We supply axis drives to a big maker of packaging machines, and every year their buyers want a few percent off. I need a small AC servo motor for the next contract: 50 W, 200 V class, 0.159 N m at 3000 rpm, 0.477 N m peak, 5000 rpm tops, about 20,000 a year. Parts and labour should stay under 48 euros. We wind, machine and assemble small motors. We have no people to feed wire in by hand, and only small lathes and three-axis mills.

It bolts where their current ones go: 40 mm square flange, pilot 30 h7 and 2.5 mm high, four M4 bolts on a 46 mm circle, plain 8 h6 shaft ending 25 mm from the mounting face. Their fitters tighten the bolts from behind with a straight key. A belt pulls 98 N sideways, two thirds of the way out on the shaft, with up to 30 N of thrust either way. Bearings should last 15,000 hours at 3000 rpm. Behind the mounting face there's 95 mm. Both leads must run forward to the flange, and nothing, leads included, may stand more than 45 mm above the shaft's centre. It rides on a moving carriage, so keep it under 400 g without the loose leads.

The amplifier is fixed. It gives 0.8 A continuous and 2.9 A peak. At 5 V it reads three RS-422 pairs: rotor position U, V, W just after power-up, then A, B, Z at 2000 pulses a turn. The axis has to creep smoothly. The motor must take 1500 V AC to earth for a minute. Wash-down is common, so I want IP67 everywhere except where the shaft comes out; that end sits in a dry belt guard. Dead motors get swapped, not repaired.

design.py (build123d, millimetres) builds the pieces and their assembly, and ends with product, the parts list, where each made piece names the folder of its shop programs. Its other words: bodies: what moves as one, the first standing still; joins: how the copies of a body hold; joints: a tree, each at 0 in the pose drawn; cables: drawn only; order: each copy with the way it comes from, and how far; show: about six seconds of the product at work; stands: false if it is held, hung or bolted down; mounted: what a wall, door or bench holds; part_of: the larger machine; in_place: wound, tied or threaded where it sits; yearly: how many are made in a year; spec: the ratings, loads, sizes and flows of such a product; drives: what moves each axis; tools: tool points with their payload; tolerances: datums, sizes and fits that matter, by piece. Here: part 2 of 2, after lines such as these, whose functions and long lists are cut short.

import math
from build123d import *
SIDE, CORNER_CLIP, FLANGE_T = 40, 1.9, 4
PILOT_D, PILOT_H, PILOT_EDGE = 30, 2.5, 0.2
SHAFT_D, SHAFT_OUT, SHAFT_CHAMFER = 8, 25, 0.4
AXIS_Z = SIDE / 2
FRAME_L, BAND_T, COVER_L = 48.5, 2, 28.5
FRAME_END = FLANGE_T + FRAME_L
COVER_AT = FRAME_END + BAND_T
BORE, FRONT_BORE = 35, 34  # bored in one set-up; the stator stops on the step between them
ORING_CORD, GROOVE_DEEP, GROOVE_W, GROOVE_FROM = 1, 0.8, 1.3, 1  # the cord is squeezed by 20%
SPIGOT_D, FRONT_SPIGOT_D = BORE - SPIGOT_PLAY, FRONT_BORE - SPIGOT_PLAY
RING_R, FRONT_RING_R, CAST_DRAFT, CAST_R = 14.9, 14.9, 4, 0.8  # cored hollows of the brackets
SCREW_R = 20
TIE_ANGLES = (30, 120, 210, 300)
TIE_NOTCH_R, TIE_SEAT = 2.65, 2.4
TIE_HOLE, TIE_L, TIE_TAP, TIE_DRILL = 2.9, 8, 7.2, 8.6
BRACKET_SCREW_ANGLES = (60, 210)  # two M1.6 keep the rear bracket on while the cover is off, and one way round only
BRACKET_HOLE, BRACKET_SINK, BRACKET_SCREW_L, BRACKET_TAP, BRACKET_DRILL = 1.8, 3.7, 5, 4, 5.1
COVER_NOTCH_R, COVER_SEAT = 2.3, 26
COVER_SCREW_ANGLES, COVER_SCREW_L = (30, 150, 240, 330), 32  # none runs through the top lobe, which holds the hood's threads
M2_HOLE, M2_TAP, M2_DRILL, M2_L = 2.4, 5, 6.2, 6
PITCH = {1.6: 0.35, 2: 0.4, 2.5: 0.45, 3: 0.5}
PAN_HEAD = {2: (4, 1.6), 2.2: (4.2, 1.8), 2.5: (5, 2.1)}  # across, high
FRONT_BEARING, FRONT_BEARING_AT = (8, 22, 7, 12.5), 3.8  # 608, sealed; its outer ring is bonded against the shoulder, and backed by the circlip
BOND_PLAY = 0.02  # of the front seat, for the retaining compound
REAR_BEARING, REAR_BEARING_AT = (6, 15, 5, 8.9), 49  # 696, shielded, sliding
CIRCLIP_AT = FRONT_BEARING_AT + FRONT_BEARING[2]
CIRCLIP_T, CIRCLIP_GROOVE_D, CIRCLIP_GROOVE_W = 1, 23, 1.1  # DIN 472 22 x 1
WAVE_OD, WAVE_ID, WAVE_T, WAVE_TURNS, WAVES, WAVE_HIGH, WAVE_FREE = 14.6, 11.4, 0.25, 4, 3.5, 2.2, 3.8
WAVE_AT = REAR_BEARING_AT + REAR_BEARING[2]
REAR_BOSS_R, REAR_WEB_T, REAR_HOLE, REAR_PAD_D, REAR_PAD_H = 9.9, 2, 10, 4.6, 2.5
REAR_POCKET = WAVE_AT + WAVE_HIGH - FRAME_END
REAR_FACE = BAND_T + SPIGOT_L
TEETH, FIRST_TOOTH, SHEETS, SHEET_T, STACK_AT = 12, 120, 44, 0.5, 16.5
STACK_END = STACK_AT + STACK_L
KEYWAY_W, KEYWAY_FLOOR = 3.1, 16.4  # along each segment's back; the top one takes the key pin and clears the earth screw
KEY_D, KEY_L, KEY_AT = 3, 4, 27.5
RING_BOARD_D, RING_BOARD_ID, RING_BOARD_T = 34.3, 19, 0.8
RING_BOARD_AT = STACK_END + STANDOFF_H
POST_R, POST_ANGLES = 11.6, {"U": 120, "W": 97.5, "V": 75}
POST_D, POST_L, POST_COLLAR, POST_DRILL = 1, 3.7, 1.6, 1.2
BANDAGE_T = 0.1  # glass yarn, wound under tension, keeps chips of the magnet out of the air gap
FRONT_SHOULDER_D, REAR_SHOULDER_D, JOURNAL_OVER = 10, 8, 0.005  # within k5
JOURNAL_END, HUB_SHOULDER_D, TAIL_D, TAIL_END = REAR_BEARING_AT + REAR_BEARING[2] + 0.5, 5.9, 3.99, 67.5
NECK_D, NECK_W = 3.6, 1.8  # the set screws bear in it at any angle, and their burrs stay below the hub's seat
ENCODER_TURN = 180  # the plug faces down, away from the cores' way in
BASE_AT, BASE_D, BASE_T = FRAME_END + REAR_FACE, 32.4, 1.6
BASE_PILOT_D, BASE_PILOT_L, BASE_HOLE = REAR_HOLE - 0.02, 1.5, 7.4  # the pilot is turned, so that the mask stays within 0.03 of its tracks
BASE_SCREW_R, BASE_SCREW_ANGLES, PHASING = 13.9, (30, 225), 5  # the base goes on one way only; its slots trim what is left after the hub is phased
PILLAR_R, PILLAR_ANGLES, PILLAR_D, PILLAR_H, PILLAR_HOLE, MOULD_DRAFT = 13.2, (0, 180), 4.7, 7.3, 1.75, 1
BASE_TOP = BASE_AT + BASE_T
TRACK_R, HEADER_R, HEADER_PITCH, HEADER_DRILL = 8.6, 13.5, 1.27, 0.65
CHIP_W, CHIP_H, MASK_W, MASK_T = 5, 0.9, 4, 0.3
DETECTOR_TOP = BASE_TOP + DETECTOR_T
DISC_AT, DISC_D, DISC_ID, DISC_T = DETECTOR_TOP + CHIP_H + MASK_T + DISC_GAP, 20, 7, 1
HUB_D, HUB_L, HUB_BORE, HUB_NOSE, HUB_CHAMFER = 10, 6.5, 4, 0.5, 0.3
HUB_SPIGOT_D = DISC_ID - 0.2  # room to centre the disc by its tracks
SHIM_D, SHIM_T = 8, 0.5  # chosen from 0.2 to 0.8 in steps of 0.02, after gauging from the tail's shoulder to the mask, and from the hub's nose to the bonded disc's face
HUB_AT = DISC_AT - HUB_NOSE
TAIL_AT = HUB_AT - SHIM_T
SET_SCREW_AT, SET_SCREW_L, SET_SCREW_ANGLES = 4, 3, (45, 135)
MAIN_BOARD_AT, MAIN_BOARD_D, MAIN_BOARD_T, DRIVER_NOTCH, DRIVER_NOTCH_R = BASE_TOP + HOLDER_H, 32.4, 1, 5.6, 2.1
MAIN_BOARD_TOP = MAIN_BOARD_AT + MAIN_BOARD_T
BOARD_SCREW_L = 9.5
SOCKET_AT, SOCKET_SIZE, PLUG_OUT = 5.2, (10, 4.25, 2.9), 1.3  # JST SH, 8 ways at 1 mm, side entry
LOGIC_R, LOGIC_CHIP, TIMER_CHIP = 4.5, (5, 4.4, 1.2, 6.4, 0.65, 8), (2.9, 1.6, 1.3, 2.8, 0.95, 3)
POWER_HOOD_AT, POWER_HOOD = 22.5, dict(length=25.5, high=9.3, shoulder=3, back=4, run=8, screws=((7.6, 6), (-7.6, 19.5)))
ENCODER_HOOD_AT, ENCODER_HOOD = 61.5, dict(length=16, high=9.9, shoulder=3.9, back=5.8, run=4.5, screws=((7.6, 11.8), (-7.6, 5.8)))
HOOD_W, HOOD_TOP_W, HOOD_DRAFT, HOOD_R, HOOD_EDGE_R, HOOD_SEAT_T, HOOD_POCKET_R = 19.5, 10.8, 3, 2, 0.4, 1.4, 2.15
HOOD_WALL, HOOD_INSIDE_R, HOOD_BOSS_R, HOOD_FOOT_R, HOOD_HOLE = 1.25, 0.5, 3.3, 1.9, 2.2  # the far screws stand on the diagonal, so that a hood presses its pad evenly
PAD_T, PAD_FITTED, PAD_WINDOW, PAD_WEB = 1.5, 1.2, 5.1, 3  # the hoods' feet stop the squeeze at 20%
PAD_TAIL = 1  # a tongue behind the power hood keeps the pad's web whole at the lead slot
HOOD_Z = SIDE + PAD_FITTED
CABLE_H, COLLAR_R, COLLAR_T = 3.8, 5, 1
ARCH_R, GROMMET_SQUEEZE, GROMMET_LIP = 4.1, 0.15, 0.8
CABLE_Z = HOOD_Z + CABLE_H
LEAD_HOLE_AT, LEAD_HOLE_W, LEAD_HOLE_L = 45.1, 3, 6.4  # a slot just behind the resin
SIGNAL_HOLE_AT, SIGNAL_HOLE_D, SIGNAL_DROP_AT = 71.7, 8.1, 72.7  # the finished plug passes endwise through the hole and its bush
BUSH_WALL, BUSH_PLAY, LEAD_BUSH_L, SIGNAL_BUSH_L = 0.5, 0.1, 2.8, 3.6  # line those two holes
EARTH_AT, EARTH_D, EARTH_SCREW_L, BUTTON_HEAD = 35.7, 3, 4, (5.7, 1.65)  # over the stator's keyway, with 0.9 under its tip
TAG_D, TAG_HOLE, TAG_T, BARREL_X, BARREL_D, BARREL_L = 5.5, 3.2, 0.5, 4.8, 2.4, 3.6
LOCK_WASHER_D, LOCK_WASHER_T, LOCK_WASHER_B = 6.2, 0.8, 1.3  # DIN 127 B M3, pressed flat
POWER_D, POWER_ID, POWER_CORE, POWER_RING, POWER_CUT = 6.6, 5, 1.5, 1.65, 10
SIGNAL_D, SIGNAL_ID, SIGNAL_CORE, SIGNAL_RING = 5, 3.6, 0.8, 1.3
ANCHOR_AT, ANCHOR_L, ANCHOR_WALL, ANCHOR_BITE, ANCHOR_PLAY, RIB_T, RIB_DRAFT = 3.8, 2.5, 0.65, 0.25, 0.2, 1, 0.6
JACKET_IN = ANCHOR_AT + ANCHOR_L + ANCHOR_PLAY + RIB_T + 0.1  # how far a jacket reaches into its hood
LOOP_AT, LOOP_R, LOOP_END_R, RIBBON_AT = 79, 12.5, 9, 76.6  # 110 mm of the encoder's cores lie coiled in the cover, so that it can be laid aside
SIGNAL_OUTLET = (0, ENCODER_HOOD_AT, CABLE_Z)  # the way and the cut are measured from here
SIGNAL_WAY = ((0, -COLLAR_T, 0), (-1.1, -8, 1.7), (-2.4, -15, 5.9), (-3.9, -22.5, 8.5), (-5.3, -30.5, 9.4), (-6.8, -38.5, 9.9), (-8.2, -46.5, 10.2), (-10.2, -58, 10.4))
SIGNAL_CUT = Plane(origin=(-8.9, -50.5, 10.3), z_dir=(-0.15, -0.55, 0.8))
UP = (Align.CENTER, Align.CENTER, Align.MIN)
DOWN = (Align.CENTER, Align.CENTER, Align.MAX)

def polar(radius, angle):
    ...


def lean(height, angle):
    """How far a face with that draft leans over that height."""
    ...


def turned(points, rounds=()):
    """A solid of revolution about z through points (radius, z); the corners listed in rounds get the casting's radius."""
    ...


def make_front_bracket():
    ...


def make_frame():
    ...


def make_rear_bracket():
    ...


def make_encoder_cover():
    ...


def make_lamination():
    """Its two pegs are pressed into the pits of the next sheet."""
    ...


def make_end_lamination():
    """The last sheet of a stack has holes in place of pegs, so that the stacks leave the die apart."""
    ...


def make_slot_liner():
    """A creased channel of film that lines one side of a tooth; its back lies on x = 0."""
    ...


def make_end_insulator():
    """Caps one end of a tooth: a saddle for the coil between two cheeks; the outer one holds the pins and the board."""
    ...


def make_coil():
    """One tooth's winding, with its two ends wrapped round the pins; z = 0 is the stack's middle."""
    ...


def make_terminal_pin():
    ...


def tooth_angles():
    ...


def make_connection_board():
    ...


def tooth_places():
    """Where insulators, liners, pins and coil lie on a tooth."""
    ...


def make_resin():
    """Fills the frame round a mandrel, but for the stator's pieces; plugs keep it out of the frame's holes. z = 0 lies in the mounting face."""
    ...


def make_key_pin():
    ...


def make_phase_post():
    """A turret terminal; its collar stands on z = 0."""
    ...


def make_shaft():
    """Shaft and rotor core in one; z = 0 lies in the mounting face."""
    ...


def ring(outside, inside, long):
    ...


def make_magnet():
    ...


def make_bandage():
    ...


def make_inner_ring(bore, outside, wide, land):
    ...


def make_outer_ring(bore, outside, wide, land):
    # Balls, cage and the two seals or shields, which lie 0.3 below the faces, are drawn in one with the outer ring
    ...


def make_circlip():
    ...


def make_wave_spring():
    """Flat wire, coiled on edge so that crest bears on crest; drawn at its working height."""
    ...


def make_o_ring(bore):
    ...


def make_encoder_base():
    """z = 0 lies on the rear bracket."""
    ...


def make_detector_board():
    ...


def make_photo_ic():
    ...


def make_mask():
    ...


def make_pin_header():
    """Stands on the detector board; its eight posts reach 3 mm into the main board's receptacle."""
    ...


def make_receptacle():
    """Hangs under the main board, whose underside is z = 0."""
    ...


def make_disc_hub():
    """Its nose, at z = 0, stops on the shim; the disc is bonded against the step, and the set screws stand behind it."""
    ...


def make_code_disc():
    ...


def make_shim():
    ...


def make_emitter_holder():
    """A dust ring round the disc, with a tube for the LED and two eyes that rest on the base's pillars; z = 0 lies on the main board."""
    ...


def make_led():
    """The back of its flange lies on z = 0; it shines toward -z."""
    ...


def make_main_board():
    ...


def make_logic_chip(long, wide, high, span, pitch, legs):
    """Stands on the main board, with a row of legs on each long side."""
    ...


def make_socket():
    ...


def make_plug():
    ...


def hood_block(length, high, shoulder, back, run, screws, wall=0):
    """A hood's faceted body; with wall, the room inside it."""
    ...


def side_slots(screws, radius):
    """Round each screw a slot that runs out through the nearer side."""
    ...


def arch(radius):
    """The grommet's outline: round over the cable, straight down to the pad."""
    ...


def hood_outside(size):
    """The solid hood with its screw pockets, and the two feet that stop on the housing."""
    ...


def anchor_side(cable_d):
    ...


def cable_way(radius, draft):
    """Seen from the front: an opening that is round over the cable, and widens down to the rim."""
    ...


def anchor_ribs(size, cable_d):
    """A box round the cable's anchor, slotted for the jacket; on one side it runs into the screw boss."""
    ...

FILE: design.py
def hood_room(size, cable_d):
    """What the hood's core takes out: the room between the screw bosses and the ribs, and the arch in the front wall."""
    with BuildPart() as room:
        add(hood_block(**size, wall=HOOD_WALL))
        ends = room.faces().filter_by(lambda face: abs(face.normal_at().Y) > 0.1).edges()
        sides = ends.filter_by(lambda edge: abs(edge.center().X) > 0.1 and edge.center().Z > 0.1)
        fillet(sides + ends.filter_by(Axis.X).group_by(Axis.Z)[-1], HOOD_INSIDE_R)
        extrude(side_slots(size["screws"], HOOD_BOSS_R), amount=size["high"], taper=-MOULD_DRAFT, mode=Mode.SUBTRACT)
        add(anchor_ribs(size, cable_d), mode=Mode.SUBTRACT)
        extrude(Plane.XZ.offset(1) * cable_way(ARCH_R, MOULD_DRAFT), amount=-HOOD_WALL - 1.5)
    return room.part


def make_hood(size, cable_d):
    with BuildPart() as hood:
        add(hood_outside(size))
        add(hood_room(size, cable_d), mode=Mode.SUBTRACT)
    return hood.part


def make_power_hood():
    return make_hood(POWER_HOOD, POWER_D)


def make_encoder_hood():
    return make_hood(ENCODER_HOOD, SIGNAL_D)


def pad_outline(size, window_from, tail=0):
    """A hood's footprint with a tongue under the grommet, notches for its feet and a window for the leads; tail adds a tongue at the rear."""
    window_to = size["length"] + tail - PAD_WEB - 0.05
    with BuildSketch() as pad:
        Rectangle(HOOD_W, size["length"], align=(Align.CENTER, Align.MIN))
        Rectangle(2 * COLLAR_R, COLLAR_T, align=(Align.CENTER, Align.MAX))
        if tail:
            Rectangle(2 * COLLAR_R, size["length"] + tail, align=(Align.CENTER, Align.MIN))
        add(side_slots(size["screws"], HOOD_FOOT_R + 0.1), mode=Mode.SUBTRACT)
        with Locations((0, (window_from + window_to) / 2)):
            RectangleRounded(PAD_WINDOW, window_to - window_from, 1, mode=Mode.SUBTRACT)
    return pad.sketch


def make_power_pad():
    earth, room = EARTH_AT - POWER_HOOD_AT, LOCK_WASHER_D / 2 + 0.2
    with BuildPart() as pad:
        with BuildSketch():
            add(pad_outline(POWER_HOOD, earth - room / 2, PAD_TAIL))
            with Locations((0, earth)):  # the earth tag lies on bare metal
                Circle(room, mode=Mode.SUBTRACT)
            with Locations((0, earth - BARREL_L / 2 - 0.3)):
                RectangleRounded(BARREL_X + BARREL_D / 2 + 0.4, 2 * BARREL_L, 1, align=(Align.MIN, Align.MIN), mode=Mode.SUBTRACT)
            with Locations((0, KEY_AT - POWER_HOOD_AT)):
                Circle(KEY_D / 2 + 0.1, mode=Mode.SUBTRACT)
        extrude(amount=PAD_T)
    return pad.part


def make_encoder_pad():
    with BuildPart() as pad:
        extrude(pad_outline(ENCODER_HOOD, JACKET_IN), amount=PAD_T)
    return pad.part


def make_grommet(cable_d):
    """Drawn along the cable, z to the front and y up: a collar outside the hood, a neck in its arch and a lip inside."""
    lip = HOOD_WALL + lean(2 * CABLE_H, HOOD_DRAFT)
    with BuildPart() as grommet:
        extrude(arch(COLLAR_R), amount=COLLAR_T)
        fillet(grommet.edges().group_by(Axis.Z)[-1].filter_by(lambda e: e.center().Y > 0.1), COLLAR_T / 2)
        extrude(arch(ARCH_R + GROMMET_SQUEEZE), amount=-lip)
        with BuildSketch(Plane.XY.offset(-lip)):
            add(arch(COLLAR_R))
            Rectangle(HOOD_W, CABLE_H + ARCH_R, align=(Align.CENTER, Align.MIN), mode=Mode.INTERSECT)
        extrude(amount=-GROMMET_LIP)
        with Locations((0, CABLE_H)):
            Hole(cable_d / 2 - GROMMET_SQUEEZE)
    return grommet.part


def make_power_grommet():
    return make_grommet(POWER_D)


def make_encoder_grommet():
    return make_grommet(SIGNAL_D)


def make_lead_bush():
    """A round sleeve that takes the slot's shape, and keeps the phases off its edges."""
    with BuildPart() as bush:
        with BuildSketch():
            SlotOverall(LEAD_HOLE_L - BUSH_PLAY, LEAD_HOLE_W - BUSH_PLAY)
            SlotOverall(LEAD_HOLE_L - BUSH_PLAY - 2 * BUSH_WALL, LEAD_HOLE_W - BUSH_PLAY - 2 * BUSH_WALL, mode=Mode.SUBTRACT)
        extrude(amount=LEAD_BUSH_L)
    return bush.part


def make_signal_bush():
    return ring(SIGNAL_HOLE_D - BUSH_PLAY, SIGNAL_HOLE_D - BUSH_PLAY - 2 * BUSH_WALL, SIGNAL_BUSH_L)


def make_anchor(cable_d):
    """A round sleeve as it is after crimping: square outside, and sunk into the jacket."""
    side = anchor_side(cable_d)
    with BuildPart() as sleeve:
        with BuildSketch():
            RectangleRounded(side, side, 0.3 * side)
            Circle(cable_d / 2 - ANCHOR_BITE, mode=Mode.SUBTRACT)
        extrude(amount=ANCHOR_L)
    return sleeve.part


def make_power_cable():
    """The cable's jacket, from its end in the hood forward; its cores are listed under cables."""
    with BuildPart() as jacket:
        add(ring(POWER_D, POWER_ID, POWER_HOOD_AT + JACKET_IN - POWER_CUT))
        with Locations((0, 0, JACKET_IN - ANCHOR_AT - ANCHOR_L)):
            add(make_anchor(POWER_D), mode=Mode.SUBTRACT)
    return jacket.part


def signal_path():
    """The encoder cable's middle, from inside its hood to past the cut."""
    return Wire([Edge.make_line((0, JACKET_IN, 0), SIGNAL_WAY[0]), Edge.make_spline(SIGNAL_WAY, [(0, -1, 0), (-0.2, -1, 0)])])


def make_encoder_cable():
    """Jacket and braid, arched over the power hood and cut on the slant; its cores are listed under cables."""
    with BuildPart() as jacket:
        with BuildSketch(Plane(origin=signal_path() @ 0, z_dir=(0, -1, 0))):
            Circle(SIGNAL_D / 2)
            Circle(SIGNAL_ID / 2, mode=Mode.SUBTRACT)
        sweep(path=signal_path())
        split(bisect_by=SIGNAL_CUT, keep=Keep.BOTTOM)
        with Locations(Location((0, ANCHOR_AT, 0), (-90, 0, 0))):
            add(make_anchor(SIGNAL_D), mode=Mode.SUBTRACT)
    return jacket.part


def make_earth_tag():
    """A flag ring terminal; its barrel lies along y, crimped on the green core."""
    with BuildPart() as tag:
        Cylinder(TAG_D / 2, TAG_T, align=UP)
        Box(BARREL_X, BARREL_L, TAG_T, align=(Align.MIN, Align.CENTER, Align.MIN))
        with Locations(Location((BARREL_X, 0, BARREL_D / 2), (90, 0, 0))):
            Cylinder(BARREL_D / 2, BARREL_L)
            Cylinder(POWER_CORE / 2, BARREL_L, mode=Mode.SUBTRACT)
        Hole(TAG_HOLE / 2)
    return tag.part


def make_lock_washer():
    with BuildPart() as washer:
        add(ring(LOCK_WASHER_D, LOCK_WASHER_D - 2 * LOCK_WASHER_B, LOCK_WASHER_T))
        with Locations(Location((-LOCK_WASHER_D / 2, 0, LOCK_WASHER_T / 2), (30, 0, 0))):
            Box(LOCK_WASHER_D / 2, 0.25, 4 * LOCK_WASHER_T, mode=Mode.SUBTRACT)
    return washer.part


# ---------------------------------------------------------------- screws

def cross_recess(across, deep):
    with BuildPart() as cross:
        Cone(across / 6, across / 2, deep, align=DOWN)
        with BuildSketch():
            Rectangle(2 * across, across / 4)
            Rectangle(across / 4, 2 * across)
        extrude(amount=-deep, mode=Mode.INTERSECT)
    return cross.part


def make_pan_screw(d, long, point=0.12):
    across, high = PAN_HEAD[d]
    with BuildPart() as screw:
        add(turned([(0, -long), (d / 2 - min(point, 0.4) * d, -long), (d / 2, point * d - long), (d / 2, 0), (across / 2, 0), (across / 2, high), (0, high)]))
        fillet(screw.edges().sort_by(Axis.Z)[-1], 0.55 * high)
        with Locations((0, 0, high)):
            add(cross_recess(0.6 * across, 0.7 * high), mode=Mode.SUBTRACT)
    return screw.part


def make_earth_screw():
    """ISO 7380 M3: the low head leaves room for the cores above it."""
    r, (across, high) = EARTH_D / 2, BUTTON_HEAD
    with BuildPart() as screw:
        add(turned([(0, -EARTH_SCREW_L), (r - 0.35, -EARTH_SCREW_L), (r, 0.35 - EARTH_SCREW_L), (r, 0), (across / 2, 0), (across / 2, high), (0, high)]))
        fillet(screw.edges().sort_by(Axis.Z)[-1], 0.95 * high)
        with BuildSketch(Plane.XY.offset(high)):
            RegularPolygon(1, 6, major_radius=False)
        extrude(amount=-1.1, mode=Mode.SUBTRACT)
    return screw.part


def make_countersunk_screw():
    """ISO 7046 M1.6, just below the face z = 0 that is countersunk for it."""
    r, head, top, tip = 0.8, 1.5, -0.05, -0.05 - BRACKET_SCREW_L
    with BuildPart() as screw:
        add(turned([(0, tip), (r - 0.2, tip), (r, tip + 0.2), (r, r - BRACKET_SINK / 2), (head, head - BRACKET_SINK / 2), (head, top), (0, top)]))
        add(cross_recess(1.6, 0.9), mode=Mode.SUBTRACT)
    return screw.part


def make_set_screw():
    with BuildPart() as screw:
        add(turned([(0, -SET_SCREW_L), (0.75, -SET_SCREW_L), (1, 0.25 - SET_SCREW_L), (1, 0), (0, 0)]))
        with BuildSketch():
            RegularPolygon(0.45, 6, major_radius=False)
        extrude(amount=-1, mode=Mode.SUBTRACT)
    return screw.part


# ---------------------------------------------------------------- places

MOTOR = Plane(origin=(0, 0, AXIS_Z), x_dir=(-1, 0, 0), z_dir=(0, 1, 0)).location
FORWARD = Rot(0, 180, 0)  # turns a piece end for end about its upright


def at(station, radius=0, angle=0):
    """The place that far behind the mounting face, on the axis or off it."""
    return MOTOR * Pos(*polar(radius, angle), station)


def in_encoder(station, radius=0, angle=0):
    return MOTOR * Rot(0, 0, ENCODER_TURN) * Pos(*polar(radius, angle), station)


def on_teeth(*places):
    """The given places on the first tooth, repeated on all twelve."""
    return [MOTOR * Rot(0, 0, a - 90) * place for a in tooth_angles() for place in places]


def core(d, finish, points):
    return {"d": d, "finish": finish + " plastic", "through": [["frame", list(p), list(way)] for p, way in points]}


def power_cores():
    """Three phases to their posts, two spare cores that end in the hood, and the earth to its tag in a slack loop, so that it is the last to part."""
    rear, down, lead_y = (0, 1, 0), (0, 0, -1), LEAD_HOLE_AT
    jacket = lambda x, z: [((x, y, CABLE_Z + z), rear) for y in (POWER_CUT - 0.5, POWER_HOOD_AT + JACKET_IN)]
    cores = []
    for phase, colour, angle, lane in (("U", "red", 316, 1), ("W", "black", 28, 0), ("V", "white", 100, -1)):
        post, x = at(lead_y, POST_R + POST_D / 2, POST_ANGLES[phase]).position, lane * (POWER_CORE + 0.05)
        cores.append(core(POWER_CORE, colour, jacket(*polar(POWER_RING, angle)) + [
            ((x, lead_y - 5, CABLE_Z + 0.3), rear), ((x, lead_y, CABLE_Z - 4.7), down), ((x, lead_y, AXIS_Z + BORE / 2), down), (post, ((post.X - x) / 4, 0, -1))]))
    mouth, bend = EARTH_AT + BARREL_L / 2, 3 * POWER_CORE
    cores.append(core(POWER_CORE, "green", jacket(*polar(POWER_RING, 172)) + [
        ((BARREL_X - 2 * bend, mouth, CABLE_Z - 1.8), (0, 1, -0.25)), ((BARREL_X - bend, mouth + bend, HOOD_Z + 1.1), (1, 0, -0.1)), ((BARREL_X, mouth, SIDE + BARREL_D / 2), (0, -1, 0))]))
    return cores + [core(POWER_CORE, "yellow", jacket(*place)) for place in ((0, 0), polar(POWER_RING, 244))]


def service_loop():
    """The middle of the encoder's cores, from the bush once round the cover's floor; each station has its way and a direction across it."""
    turns = range(30, -240, -45)
    coil = [(x, LOOP_AT, AXIS_Z + z) for k, a in enumerate(turns) for x, z in [polar(LOOP_R + (LOOP_END_R - LOOP_R) * k / (len(turns) - 1), a)]]
    path = Edge.make_spline([(0, SIGNAL_DROP_AT, SIDE - SIGNAL_BUSH_L), (3.5, 75, AXIS_Z + 11), *coil, (-1, LOOP_AT - 0.5, AXIS_Z + 7), (1.5, RIBBON_AT + 1, AXIS_Z + 2)], [(0, 0, -1), (0, -0.2, -1)])
    stations, across = [], Vector(1, 0, 0)
    for k in range(101):
        along = path % (k / 100)
        across = (across - along * across.dot(along)).normalized()
        stations.append((path @ (k / 100), along, across))
    return stations[::5]


def signal_cores():
    """Eight cores from the cut, through jacket, hood and cover, round the service loop, then side by side to the plug."""
    path, loop, down, cores = signal_path(), service_loop(), (0, 0, -1), []
    plug_y, plug_z = MAIN_BOARD_TOP + SOCKET_SIZE[2] / 2, AXIS_Z - SOCKET_AT - SOCKET_SIZE[1] - PLUG_OUT
    turn = (RIBBON_AT - plug_y) / 2
    ribbon = [(RIBBON_AT, plug_z + turn, down), (RIBBON_AT, plug_z, down), (plug_y + turn, plug_z - turn, (0, -1, 0)), (plug_y, plug_z, (0, 0, 1))]
    stations = [(path @ (k / 120), path % (k / 120)) for k in range(121)]
    for way, (colour, angle) in enumerate((("red", 337.5), ("black", 22.5), ("blue", 292.5), ("brown", 67.5), ("green", 247.5), ("purple", 112.5), ("white", 202.5), ("yellow", 157.5))):
        x, z = polar(SIGNAL_RING, angle)
        points = []
        for middle, along in stations:
            across = Vector(0, 0, 1).cross(along).normalized()
            points.append((middle + across * x + along.cross(across) * z, -along))
        points = [(p + SIGNAL_OUTLET, along) for p, along in points if SIGNAL_CUT.to_local_coords(p).Z < 0.1]
        cores.append(core(SIGNAL_CORE, colour, points[:9:-8] + [
            points[0], ((x, SIGNAL_DROP_AT + z, CABLE_Z - SIGNAL_DROP_AT + ENCODER_HOOD_AT + JACKET_IN), down),
            *[(middle + across * x + across.cross(along) * z, along) for middle, along, across in loop],
            *[((3.5 - way, y, high), along) for y, high, along in ribbon]]))
    return cores


if __name__ == "__main__":
    lamination, liner, insulator, coil, pin = make_lamination(), make_slot_liner(), make_end_insulator(), make_coil(), make_terminal_pin()
    o_ring, post, set_screw = make_o_ring(BORE), make_phase_post(), make_set_screw()
    tie_screw, cover_screw, m2_screw = make_pan_screw(2.5, TIE_L), make_pan_screw(2, COVER_SCREW_L), make_pan_screw(2, M2_L)
    board_screw, bracket_screw = make_pan_screw(2.2, BOARD_SCREW_L, 0.8), make_countersunk_screw()
    end_lamination, on_tooth, groove = make_end_lamination(), tooth_places(), GROOVE_FROM + GROOVE_W / 2
    hoods = ((POWER_HOOD_AT, POWER_HOOD), (ENCODER_HOOD_AT, ENCODER_HOOD))
    assembly = Compound(children=[
        at(FLANGE_T) * make_frame(),  # Frame-1
        at(0) * make_front_bracket(),  # Front bracket-1
        at(FRAME_END) * make_rear_bracket(),  # Rear bracket-1
        at(COVER_AT) * make_encoder_cover(),  # Encoder cover-1
        at(FLANGE_T + groove) * make_o_ring(FRONT_BORE),  # Front O-ring-1
        *[at(y) * o_ring for y in (FRAME_END - groove, COVER_AT + groove)],  # O-ring
        *[at(TIE_SEAT, SCREW_R, a) * FORWARD * tie_screw for a in TIE_ANGLES],  # Tie screw, thread lock
        *[at(COVER_AT, SCREW_R, a) * bracket_screw for a in BRACKET_SCREW_ANGLES],  # Bracket screw, thread lock
        *[at(COVER_AT + COVER_SEAT, SCREW_R, a) * cover_screw for a in COVER_SCREW_ANGLES],  # Cover screw, thread lock
        *[place * lamination for place in on_teeth(*[Pos(0, 0, STACK_AT + k * SHEET_T) for k in range(SHEETS - 1)])],  # Stator lamination
        *[place * end_lamination for place in on_teeth(Pos(0, 0, STACK_END - SHEET_T))],  # Stator end lamination
        *[place * insulator for place in on_teeth(*on_tooth["insulators"])],  # End insulator
        *[place * liner for place in on_teeth(*on_tooth["liners"])],  # Slot liner
        *[place * pin for place in on_teeth(*on_tooth["pins"])],  # Terminal pin
        *[place * coil for place in on_teeth(*on_tooth["coil"])],  # Stator coil
        at(RING_BOARD_AT) * make_connection_board(),  # Connection board-1
        Pos(0, KEY_AT, AXIS_Z + KEYWAY_FLOOR) * make_key_pin(),  # Stator key pin-1
        at(0) * make_resin(),  # Potting resin-1
        *[at(RING_BOARD_AT + RING_BOARD_T, POST_R, a) * post for a in POST_ANGLES.values()],  # Phase post
        at(0) * make_shaft(),  # Shaft-1
        at(STACK_AT) * make_magnet(),  # Rotor magnet-1
        at(STACK_AT) * make_bandage(),  # Magnet bandage-1
        at(FRONT_BEARING_AT) * make_inner_ring(*FRONT_BEARING),  # Front bearing inner ring-1
        at(FRONT_BEARING_AT) * make_outer_ring(*FRONT_BEARING),  # Front bearing outer ring-1
        at(REAR_BEARING_AT) * make_inner_ring(*REAR_BEARING),  # Rear bearing inner ring-1
        at(REAR_BEARING_AT) * make_outer_ring(*REAR_BEARING),  # Rear bearing outer ring-1
        at(CIRCLIP_AT) * make_circlip(),  # Circlip-1
        at(WAVE_AT) * make_wave_spring(),  # Wave spring-1
        in_encoder(BASE_AT) * make_encoder_base(),  # Encoder base-1
        *[at(BASE_TOP, BASE_SCREW_R, a) * m2_screw for a in BASE_SCREW_ANGLES],  # Base screw, thread lock
        in_encoder(BASE_TOP) * make_detector_board(),  # Detector board-1
        in_encoder(DETECTOR_TOP, TRACK_R, -90) * make_photo_ic(),  # Photo IC-1
        in_encoder(DETECTOR_TOP + CHIP_H, TRACK_R, -90) * make_mask(),  # Slit mask-1
        in_encoder(DETECTOR_TOP, HEADER_R, -90) * make_pin_header(),  # Pin header-1
        at(TAIL_AT) * make_shim(),  # Gap shim-1
        at(HUB_AT) * make_disc_hub(),  # Disc hub-1
        at(DISC_AT) * make_code_disc(),  # Code disc-1
        *[at(HUB_AT + SET_SCREW_AT, NECK_D / 2 + SET_SCREW_L, a) * Rot(0, 0, a) * Rot(0, 90, 0) * set_screw for a in SET_SCREW_ANGLES],  # Set screw, thread lock
        in_encoder(MAIN_BOARD_AT) * make_emitter_holder(),  # Emitter holder-1
        in_encoder(MAIN_BOARD_AT, TRACK_R, -90) * make_led(),  # LED-1
        in_encoder(MAIN_BOARD_AT, HEADER_R, -90) * make_receptacle(),  # Header receptacle-1
        in_encoder(MAIN_BOARD_AT) * make_main_board(),  # Encoder board-1
        *[in_encoder(MAIN_BOARD_TOP, PILLAR_R, a) * board_screw for a in PILLAR_ANGLES],  # Board screw
        in_encoder(MAIN_BOARD_TOP, LOGIC_R, 0) * make_logic_chip(*LOGIC_CHIP),  # Line driver-1
        in_encoder(MAIN_BOARD_TOP, LOGIC_R, 180) * make_logic_chip(*LOGIC_CHIP),  # Signal selector-1
        in_encoder(MAIN_BOARD_TOP, LOGIC_R, -90) * make_logic_chip(*TIMER_CHIP),  # Switch timer-1
        in_encoder(MAIN_BOARD_TOP, SOCKET_AT, 90) * make_socket(),  # Encoder socket-1
        in_encoder(MAIN_BOARD_TOP, SOCKET_AT, 90) * make_plug(),  # Encoder plug-1
        Pos(0, EARTH_AT, SIDE) * make_earth_tag(),  # Earth tag-1
        Pos(0, EARTH_AT, SIDE + TAG_T) * make_lock_washer(),  # Earth lock washer-1
        Pos(0, EARTH_AT, SIDE + TAG_T + LOCK_WASHER_T) * make_earth_screw(),  # Earth screw-1
        Pos(0, LEAD_HOLE_AT, SIDE - LEAD_BUSH_L) * make_lead_bush(),  # Lead bush-1
        Pos(0, SIGNAL_HOLE_AT, SIDE - SIGNAL_BUSH_L) * make_signal_bush(),  # Signal bush-1
        Pos(0, POWER_HOOD_AT, SIDE) * make_power_pad(),  # Power hood pad-1
        Pos(0, POWER_HOOD_AT, HOOD_Z) * Rot(90, 0, 0) * make_power_grommet(),  # Power grommet-1
        Pos(0, POWER_HOOD_AT + JACKET_IN, CABLE_Z) * Rot(90, 0, 0) * make_power_cable(),  # Power cable-1
        Pos(0, POWER_HOOD_AT + ANCHOR_AT, CABLE_Z) * Rot(-90, 0, 0) * make_anchor(POWER_D),  # Power cable anchor-1
        Pos(0, POWER_HOOD_AT, HOOD_Z) * make_power_hood(),  # Power hood-1
        Pos(0, ENCODER_HOOD_AT, SIDE) * make_encoder_pad(),  # Encoder hood pad-1
        Pos(0, ENCODER_HOOD_AT, HOOD_Z) * Rot(90, 0, 0) * make_encoder_grommet(),  # Encoder grommet-1
        Pos(SIGNAL_OUTLET) * make_encoder_cable(),  # Encoder cable-1
        Pos(0, ENCODER_HOOD_AT + ANCHOR_AT, CABLE_Z) * Rot(-90, 0, 0) * make_anchor(SIGNAL_D),  # Encoder cable anchor-1
        Pos(0, ENCODER_HOOD_AT, HOOD_Z) * make_encoder_hood(),  # Encoder hood-1
        *[Pos(x, front + y, HOOD_Z + HOOD_SEAT_T) * m2_screw for front, size in hoods for x, y in size["screws"]],  # Hood screw, sealing thread lock
    ])


def copies(name, count, group=0):
    """The names of count copies in a row; group counts such rows from the first."""
    return [f"{name}-{group * count + k + 1}" for k in range(count)]


def put(names, way=None, travel=15):
    step = {"put": names if isinstance(names, list) else [names]}
    return step | {"from": way, "travel": travel} if way else step


FRONT, REAR, ABOVE, BELOW = [0, -1, 0], [0, 1, 0], [0, 0, 1], [0, 0, -1]
LOAD_POINT = [0, -2 * SHAFT_OUT / 3, AXIS_Z]
FRONT_K5, REAR_K5 = ([round(limit - JOURNAL_OVER, 3) for limit in (0.001, upper)] for upper in (0.007, 0.006))  # the journals' bands, from their sizes as drawn


def outward(angle):
    x, z = polar(1, angle)
    return [-x, 0, z]


def stack(k):
    return copies("Stator lamination", SHEETS - 1, k) + copies("Stator end lamination", 1, k)


def segment_joins(k):
    """An interlocked stack with its insulators, liners and coil. Closed in a collet, the wound stacks are tacked to each other on their backs by pulsed laser spots; the resin bonds it all into the frame."""
    sheets, beside, caps, pins = stack(k), stack((k + 1) % TEETH), copies("End insulator", 2, k), copies("Terminal pin", 2, k)
    return [*[[a, b, "press"] for a, b in zip(sheets, sheets[1:])], *[[sheets[end], beside[end], "weld"] for end in (0, -1)], *[[sheets[end], "Frame-1", "glue"] for end in (0, -1)],
            *[[piece, "Potting resin-1", "glue"] for piece in (*caps, *copies("Slot liner", 2, k), f"Stator coil-{k + 1}")], [f"Stator coil-{k + 1}", caps[1], "tie"],
            *[join for pin in pins for join in ([pin, caps[1], "press"], [pin, f"Stator coil-{k + 1}", "solder"], [pin, "Connection board-1", "solder"])]]


def segment_group(k):
    """The die itself presses sheet on sheet, and delivers counted stacks."""
    sheets, caps, liners, angle = stack(k), copies("End insulator", 2, k), copies("Slot liner", 2, k), tooth_angles()[k]
    return {"group": f"segment {k + 1}", "steps": [
        put(sheets[0]), *[put(sheet, REAR, 3) for sheet in sheets[1:]], put(caps[0], FRONT, 5), put(caps[1], REAR, 5), put(copies("Terminal pin", 2, k), REAR, 5),
        put(liners[0], outward(angle - 90), 6), put(liners[1], outward(angle + 90), 6), put(f"Stator coil-{k + 1}") | {"in_place": "wound"}]}


def made(folder, material, finish):
    return {"folder": folder, "material": material, "finish": finish}


def bought(name, material, finish, grams, **more):
    return {"bought": name, "material": material, "finish": finish, "grams": grams, **more}


def thread(d, start, end):
    return {"male": True, "d": d, "pitch": PITCH[d], "from": [0, 0, -start], "to": [0, 0, -end]}


def fit(d, z, size, position, ra=0.8):
    """A toleranced diameter on the axis."""
    return {"at": [0, d / 2, z], "size": size, "position": position, "ra": ra}


def face(radius, z, place):
    """A toleranced face across the axis."""
    return {"at": [0, radius, z], "place": place}


product = {
    "name": "AC servo motor, 40 mm frame, 50 W, with optical encoder",
    "yearly": 20000,
    "part_of": "machine axis, fed and fused by its servo amplifier",
    "stands": False,
    "mounted": ["Front bracket-1"],
    "pieces": {
        "Frame": made("frame", "aluminium 6063-T6", "black paint"),
        "Front bracket": made("front_bracket", "aluminium A380", "aluminium"),  # only its turned faces are bright; its edges and the pilot's top are painted black
        "Rear bracket": made("rear_bracket", "aluminium A380", "black paint"),
        "Encoder cover": made("encoder_cover", "aluminium A380", "black paint"),
        "Shaft": made("shaft", "steel C45", "bright steel"),
        "Stator lamination": made("lamination", "electrical steel M400-50A", "grey steel"),
        "Stator end lamination": made("end_lamination", "electrical steel M400-50A", "grey steel"),
        "End insulator": made("end_insulator", "PBT-GF30 V0", "ivory plastic"),
        "Slot liner": made("slot_liner", "PET", "white plastic"),
        "Connection board": made("connection_board", "FR4", "green plastic"),
        "Encoder base": made("encoder_base", "PPS-GF40", "dark grey plastic"),
        "Detector board": made("detector_board", "FR4", "green plastic"),
        "Disc hub": made("disc_hub", "aluminium 6061-T6", "aluminium"),
        "Emitter holder": made("emitter_holder", "PBT-GF30 V0", "black plastic"),
        "Encoder board": made("encoder_board", "FR4", "green plastic"),
        "Power hood": made("power_hood", "PBT-GF30 V0", "black plastic"),
        "Encoder hood": made("encoder_hood", "PBT-GF30 V0", "black plastic"),
        "Power hood pad": made("power_pad", "rubber NBR", "black rubber"),
        "Encoder hood pad": made("encoder_pad", "rubber NBR", "black rubber"),
        "Power grommet": made("power_grommet", "rubber NBR", "black rubber"),
        "Encoder grommet": made("encoder_grommet", "rubber NBR", "black rubber"),
        "Stator coil": bought("enamelled copper wire 0.16 mm, class F, 175 turns, 8.4 ohm", "copper", "copper", 1.85),
        "Terminal pin": bought("bobbin terminal pin, square 0.45 x 3.2, tinned", "brass", "tinned", 0.006),
        "Phase post": bought("turret terminal 1 x 4.5, tinned, 5 A", "brass", "tinned", 0.05),
        "Stator key pin": {"bought": f"ISO2338 {KEY_D}x{KEY_L}"},
        "Potting resin": bought("epoxy potting resin, mineral filled, class F, 20 kV/mm", "epoxy resin", "dark grey plastic", 10),
        "Magnet bandage": bought(f"glass yarn banding tape, epoxy impregnated, {BANDAGE_T} thick, class F", "glass yarn", "ivory plastic", 0.2),
        "Rotor magnet": bought("ring magnet 16 x 12 x 22, neodymium N38SH, radial, 10 poles", "neodymium", "nickel", 14.5),
        "Front bearing inner ring": {"bought": "BEARING 608"},
        "Front bearing outer ring": {"bought": "BEARING 608"},
        "Rear bearing inner ring": {"bought": "BEARING 696"},
        "Rear bearing outer ring": {"bought": "BEARING 696"},
        "Circlip": bought("bore circlip DIN 472 22 x 1, groove 23 x 1.1", "spring steel", "blackened spring steel", 1),
        "Wave spring": bought(f"crest-to-crest wave spring for a 15 bore, {WAVE_OD} x {WAVE_ID} x {WAVE_T}, {WAVE_TURNS} turns, {WAVE_FREE} high free, 45 N at {WAVE_HIGH}", "spring steel", "bright steel", 0.5, flexible=True),
        "Front O-ring": {"bought": f"ORING {FRONT_BORE - 2 * ORING_CORD}x{ORING_CORD}", "material": "rubber NBR"},
        "O-ring": {"bought": f"ORING {BORE - 2 * ORING_CORD}x{ORING_CORD}", "material": "rubber NBR"},
        "Gap shim": bought(f"shim ring {HUB_BORE} x {SHIM_D} x {SHIM_T}, steel, DIN 988, thickness selected", "steel", "bright steel", 0.15),
        "Code disc": bought("encoder code disc 20 x 7 x 1, chrome on glass, 2000 lines, index and commutation tracks", "glass", "clear", 0.7),
        "Slit mask": bought("encoder reticle 4 x 4 x 0.3, chrome on glass", "glass", "clear", 0.01),
        "Photo IC": bought("six-channel encoder photo IC, QFN 5 x 5, 5 V 10 mA", "epoxy", "black plastic", 0.06),
        "LED": bought("collimating infrared LED 3 mm, 850 nm, 20 mA", "epoxy", "clear", 0.1),
        "Line driver": bought("quad RS-422 line driver AM26C31, TSSOP-16, 5 V", "epoxy", "black plastic", 0.06),
        "Signal selector": bought("quad 2-to-1 data selector 74HC157, TSSOP-16, 5 V", "epoxy", "black plastic", 0.06),
        "Switch timer": bought("small microcontroller, SOT-23-6, 5 V", "epoxy", "black plastic", 0.02),
        "Pin header": bought("pin header 1x8, 1.27 mm pitch, posts 4.8", "PA6-GF30, gilt brass", "black plastic", 0.15),
        "Header receptacle": bought("pin socket 1x8, 1.27 mm pitch, 4.4 high", "PA6-GF30, gilt bronze", "black plastic", 0.17),
        "Encoder socket": bought("JST SH connector, 8 ways, socket SM08B-SRSS-TB and plug SHR-08V", "PA6", "ivory plastic", 0.12),
        "Encoder plug": bought("JST SH connector, 8 ways, socket SM08B-SRSS-TB and plug SHR-08V", "PA6", "white plastic", 0.1),

        "Earth tag": bought("flag ring terminal M3, crimp barrel for 0.5 mm2", "copper, tinned", "tinned", 0.2),
        "Earth lock washer": bought("spring lock washer M3, DIN 127 B, 3.1 x 6.2 x 0.8", "zinc steel", "zinc steel", 0.114),
        "Lead bush": bought(f"insulating cable bush, silicone sleeve 5 x {BUSH_WALL}, cut to {LEAD_BUSH_L}", "silicone", "white rubber", 0.03),
        "Signal bush": bought(f"insulating cable bush, silicone sleeve {SIGNAL_HOLE_D - BUSH_PLAY:g} x {BUSH_WALL}, cut to {SIGNAL_BUSH_L}", "silicone", "white rubber", 0.05),
        "Power cable anchor": bought(f"crimp sleeve for a {POWER_D} cable, {ANCHOR_L} long, crimped square", "brass", "tinned", 0.55),
        "Encoder cable anchor": bought(f"crimp sleeve for a {SIGNAL_D} cable, {ANCHOR_L} long, crimped square", "brass", "tinned", 0.4),
        "Power cable": bought("motor cable 6 x 0.5 mm2, 300 V, ETFE cores, flexible PVC jacket 6.6", "PVC", "black rubber", 1.1),
        "Encoder cable": bought("encoder cable 4 pairs 0.08 mm2, shielded, flexible PVC jacket 5", "PVC", "black rubber", 2.6),
        "Tie screw, thread lock": {"bought": f"ISO7045 M2.5x{TIE_L}", "finish": "blackened steel"},
        "Cover screw, thread lock": bought(f"long pan head screw DIN 7985 M2x{COVER_SCREW_L}", "steel", "blackened steel", 0.8, threads=[thread(2, 0, COVER_SCREW_L)]),
        "Hood screw, sealing thread lock": {"bought": f"ISO7045 M2x{M2_L}", "finish": "blackened steel"},  # the wall is too thin for blind holes, so the compound seals them
        "Base screw, thread lock": {"bought": f"ISO7045 M2x{M2_L}", "finish": "blackened steel"},
        "Earth screw": {"bought": f"ISO7380 M{EARTH_D}x{EARTH_SCREW_L}"},
        "Bracket screw, thread lock": bought(f"countersunk screw ISO 7046 M1.6x{BRACKET_SCREW_L}", "steel", "blackened steel", 0.09, threads=[thread(1.6, 1.1, BRACKET_SCREW_L)]),
        "Board screw": {"bought": f"TAPPING 2.2x{BOARD_SCREW_L}"},
        "Set screw, thread lock": {"bought": f"ISO4026 M2x{SET_SCREW_L}"},
    },
    "bodies": {"frame": ["Frame-1"],
               "rotor": ["Shaft-1", "Rotor magnet-1", "Magnet bandage-1", "Front bearing inner ring-1", "Rear bearing inner ring-1", "Gap shim-1", "Disc hub-1", "Code disc-1", *copies("Set screw, thread lock", 2)]},
    "joins": [
        *[join for k in range(TEETH) for join in segment_joins(k)],
        *[[post, "Connection board-1", "solder"] for post in copies("Phase post", 3)],
        ["Rotor magnet-1", "Shaft-1", "glue"], ["Front bearing inner ring-1", "Shaft-1", "press"], ["Rear bearing inner ring-1", "Shaft-1", "press"],
        ["Magnet bandage-1", "Rotor magnet-1", "glue"], ["Front bearing outer ring-1", "Front bracket-1", "glue"], ["Circlip-1", "Front bracket-1", "snap"], ["Code disc-1", "Disc hub-1", "glue"],
        ["Detector board-1", "Encoder base-1", "glue"], ["Photo IC-1", "Detector board-1", "solder"], ["Slit mask-1", "Photo IC-1", "glue"],
        ["Pin header-1", "Detector board-1", "solder"], ["Header receptacle-1", "Encoder board-1", "solder"],
        ["LED-1", "Encoder board-1", "solder"], ["Encoder socket-1", "Encoder board-1", "solder"],
        *[[chip, "Encoder board-1", "solder"] for chip in ("Line driver-1", "Signal selector-1", "Switch timer-1")],
        ["Encoder plug-1", "Encoder socket-1", "press"],  # held by the connector's friction lock and its contacts
        ["Power cable-1", "Power grommet-1", "press"], ["Encoder cable-1", "Encoder grommet-1", "press"],
        ["Power cable anchor-1", "Power cable-1", "crimp"], ["Encoder cable anchor-1", "Encoder cable-1", "crimp"],
        ["Stator key pin-1", "Frame-1", "press"], ["Potting resin-1", "Frame-1", "glue"], ["Lead bush-1", "Frame-1", "glue"], ["Signal bush-1", "Encoder cover-1", "glue"],
    ],
    "joints": [{"name": "shaft", "type": "hinge", "on": "frame", "moves": "rotor", "at": [0, 0, AXIS_Z], "axis": FRONT}],
    "drives": [{"joint": "shaft", "by": ["Stator coil-1", "Rotor magnet-1"], "rated": 0.159, "peak": 0.477, "speed": 5000 * 6, "brake": False}],
    # Supply and signals, all from the amplifier, which is a unit of its own and holds the stop circuit:
    # - motor, three phases of the 200 V class, 0.8 A rated and 2.9 A peak: red U, white V and black W to the posts of the connection board
    # - protective earth: green, to the tag on the frame; the two yellow cores serve the model with a brake and are spare here
    # - encoder, 5 V and 0.16 A: red and black to the plug; blue and brown A, green and purple B, white and yellow Z, to the amplifier's RS-422 inputs
    # - the encoder cable's braid ends inside its hood, and is earthed at the amplifier only
    "cables": power_cores() + signal_cores(),
    "order": [
        *[segment_group(k) for k in range(TEETH)],
        {"group": "star board", "steps": [put("Connection board-1"), put(copies("Phase post", 3), REAR, 5)]},
        {"group": "stator", "steps": [put("@segment 1"), *[put(f"@segment {k + 1}", REAR, 32) for k in range(1, TEETH)], put("@star board", REAR, 8)]},
        {"group": "rotor", "steps": [put("Shaft-1"), put("Rotor magnet-1", FRONT, 65), put("Magnet bandage-1") | {"in_place": "wound"}, put(["Rear bearing inner ring-1", "Rear bearing outer ring-1"], REAR, 20)]},
        {"group": "front end", "steps": [
            put("Front bracket-1"), put("Front O-ring-1", REAR, 10), put(["Front bearing inner ring-1", "Front bearing outer ring-1"], REAR, 12), put("Circlip-1", REAR, 6), put("@rotor", REAR, 40)]},
        {"group": "rear end", "steps": [put("Rear bracket-1"), put("O-ring-1", FRONT, 6), put("O-ring-2", REAR, 6), put("Wave spring-1", FRONT, 10)]},  # grease keeps the spring in its pocket
        {"group": "detector", "steps": [put("Detector board-1"), put("Photo IC-1", REAR, 5), put("Pin header-1", REAR, 5)]},
        # The mask goes on last, with the base held by its pilot under a camera: it is set within 0.01 of the pilot's axis and bonded there, whatever the play of board and chip.
        {"group": "base", "steps": [put("Encoder base-1"), put("@detector", REAR, 10), put("Slit mask-1", REAR, 12)]},
        # The hub turns on a mandrel of the tail's size, under its own set screws, and the disc is nudged until its tracks run true within 0.005; then the adhesive is cured.
        {"group": "disc", "steps": [put("Disc hub-1"), put("Code disc-1", FRONT, 5)]},
        {"group": "main board", "steps": [put("Encoder board-1"), put(["Line driver-1", "Signal selector-1", "Switch timer-1", "Encoder socket-1"], REAR, 5), put(["LED-1", "Header receptacle-1"], FRONT, 5)]},
        {"group": "power lead", "steps": [put("Power cable-1"), put("Power grommet-1", REAR, 10), put("Power cable anchor-1", REAR, 6)]},
        {"group": "encoder lead", "steps": [put("Encoder cable-1"), put("Encoder grommet-1", REAR, 10), put("Encoder cable anchor-1", REAR, 6)]},
        {"group": "cover", "steps": [
            put("Encoder cover-1"), put("Signal bush-1", ABOVE), put("Encoder hood pad-1", ABOVE), put("@encoder lead", ABOVE), put("Encoder hood-1", ABOVE), put(copies("Hood screw, sealing thread lock", 2, 1), ABOVE, 18)]},
        put("Frame-1"), put("@stator", REAR, 45), put("Stator key pin-1", ABOVE), put("Potting resin-1") | {"in_place": "poured"},
        # The lead is permanent: its phases are soldered to their posts while the frame's rear end is still open, and its earth comes with the tag crimped on.
        put("Lead bush-1", ABOVE), put("Power hood pad-1", ABOVE), put("@power lead", ABOVE), put("Earth tag-1", ABOVE), put("Earth lock washer-1", ABOVE), put("Earth screw-1", ABOVE),
        put("Power hood-1", ABOVE), put(copies("Hood screw, sealing thread lock", 2), ABOVE, 18),
        put("@front end", FRONT, 70), put(copies("Tie screw, thread lock", 4), FRONT, 12), put("@rear end", REAR, 22), put(copies("Bracket screw, thread lock", 2), REAR, 12),
        put("@base", REAR, 15), put(copies("Base screw, thread lock", 2), REAR, 18), put("Gap shim-1", REAR, 12), put("@disc", REAR, 12),
        # Direct current from U to V holds the rotor at its zero; the hub is turned on its shim until the index mark stands over the mask, and is locked there.
        *[put(screw, outward(a), 20) for screw, a in zip(copies("Set screw, thread lock", 2), SET_SCREW_ANGLES)],
        put("Emitter holder-1", REAR, 14), put("@main board", REAR, 10), put(copies("Board screw", 2), REAR, 14),
        # After the base is trimmed against the back EMF, the plug goes in, with the cover lying beside the motor on its service loop.
        put("Encoder plug-1", BELOW, 15), put("@cover", REAR, 25), put(copies("Cover screw, thread lock", 4), REAR, 35),
    ],
    "tools": [{"on": "Shaft-1", "at": LOAD_POINT, "payload_kg": 10}],  # no weight, but the rated radial load of 98 N from a belt or gear
    "tolerances": {
        "Shaft": {"general": "ISO 2768-fH", "datums": [[0, FRONT_SHOULDER_D / 2 - 0.5, CIRCLIP_AT], [0, FRONT_BEARING[0] / 2, FRONT_BEARING_AT + 2]],
                  "features": [fit(SHAFT_D, -SHAFT_OUT / 2, "h6", 0.02), fit(FRONT_BEARING[0], FRONT_BEARING_AT + 2, FRONT_K5, 0.01), fit(REAR_BEARING[0], REAR_BEARING_AT + 3, REAR_K5, 0.01),
                               fit(TAIL_D, DISC_AT + 1, "h5", 0.01), face(REAR_SHOULDER_D / 2 - 0.5, REAR_BEARING_AT, 0.05), face(TAIL_D / 2 + 0.3, TAIL_AT, 0.05)]},
        "Front bracket": {"general": "ISO 2768-mK", "datums": [[0, SIDE / 2 - 2, FLANGE_T], [0, FRONT_SPIGOT_D / 2, FLANGE_T + 0.5]],
                          "features": [fit(PILOT_D, -1, "h7", 0.04, 1.6), fit(FRONT_BEARING[1] + BOND_PLAY, FRONT_BEARING_AT + 3, "JS7", 0.03), fit(FRONT_SPIGOT_D, FLANGE_T + 0.5, "h7", 0.03, 1.6),
                                       face(FRONT_BEARING[1] / 2 - 0.5, FRONT_BEARING_AT, 0.03), face(CIRCLIP_GROOVE_D / 2 - 0.2, CIRCLIP_AT + CIRCLIP_GROOVE_W, 0.05)]},
        "Rear bracket": {"general": "ISO 2768-mK", "datums": [[0, SIDE / 2 - 1, 0], [0, SPIGOT_D / 2, -0.5]],
                         "features": [fit(REAR_BEARING[1], 0, "H7", 0.03), fit(SPIGOT_D, -0.5, "h7", 0.03, 1.6), fit(REAR_HOLE, REAR_FACE - 1, "H7", 0.02, 1.6),
                                      face(WAVE_ID / 2 + 0.5, REAR_POCKET, 0.05), face(RING_R, REAR_FACE, 0.05)]},
        "Frame": {"general": "ISO 2768-mK", "datums": [[0, SIDE / 2 - 1, 0], [0, BORE / 2, FRAME_L - 2]],
                  "features": [fit(BORE, FRAME_L - 2, "H7", 0.03, 1.6), fit(FRONT_BORE, 2, "H7", 0.03, 1.6), face(SIDE / 2 - 1, FRAME_L, 0.05), face((BORE + FRONT_BORE) / 4, STACK_AT - FLANGE_T, 0.1)]},
        "Encoder base": {"general": "ISO 2768-mK", "datums": [[0, BASE_D / 2 - 2, 0], [0, BASE_PILOT_D / 2, -0.5]], "features": [fit(BASE_PILOT_D, -0.5, "js8", 0.02, 1.6)]},
        "Disc hub": {"general": "ISO 2768-fH", "datums": [[0, HUB_SPIGOT_D / 2 - 0.7, 0], [0, HUB_BORE / 2, 2]], "features": [fit(HUB_BORE, 2, "H6", 0.01), face(HUB_D / 2 - 0.5, HUB_NOSE + DISC_T, 0.03)]},
    },
    "show": [{"move": {"shaft": 1080}, "seconds": 2.5}, {"move": {"shaft": 900}, "seconds": 0.8}, {"move": {"shaft": 990}, "seconds": 0.7}, {"move": {"shaft": 0}, "seconds": 2}],
    "spec": {
        "size": [SIDE, SHAFT_OUT + COVER_AT + COVER_L, None], "grams": 320, "volts": 200, "watts": 50, "rpm": 5000,  # the watts are those at the shaft
        "mates": [["Front bracket-1", "PCD 46"]],
        "loads": [{"on": "Shaft-1", "newtons": 98, "way": [0, 0, -1], "at": LOAD_POINT}, {"on": "Shaft-1", "newtons": 30, "way": REAR, "at": [0, -SHAFT_OUT, AXIS_Z]}],
    },
}
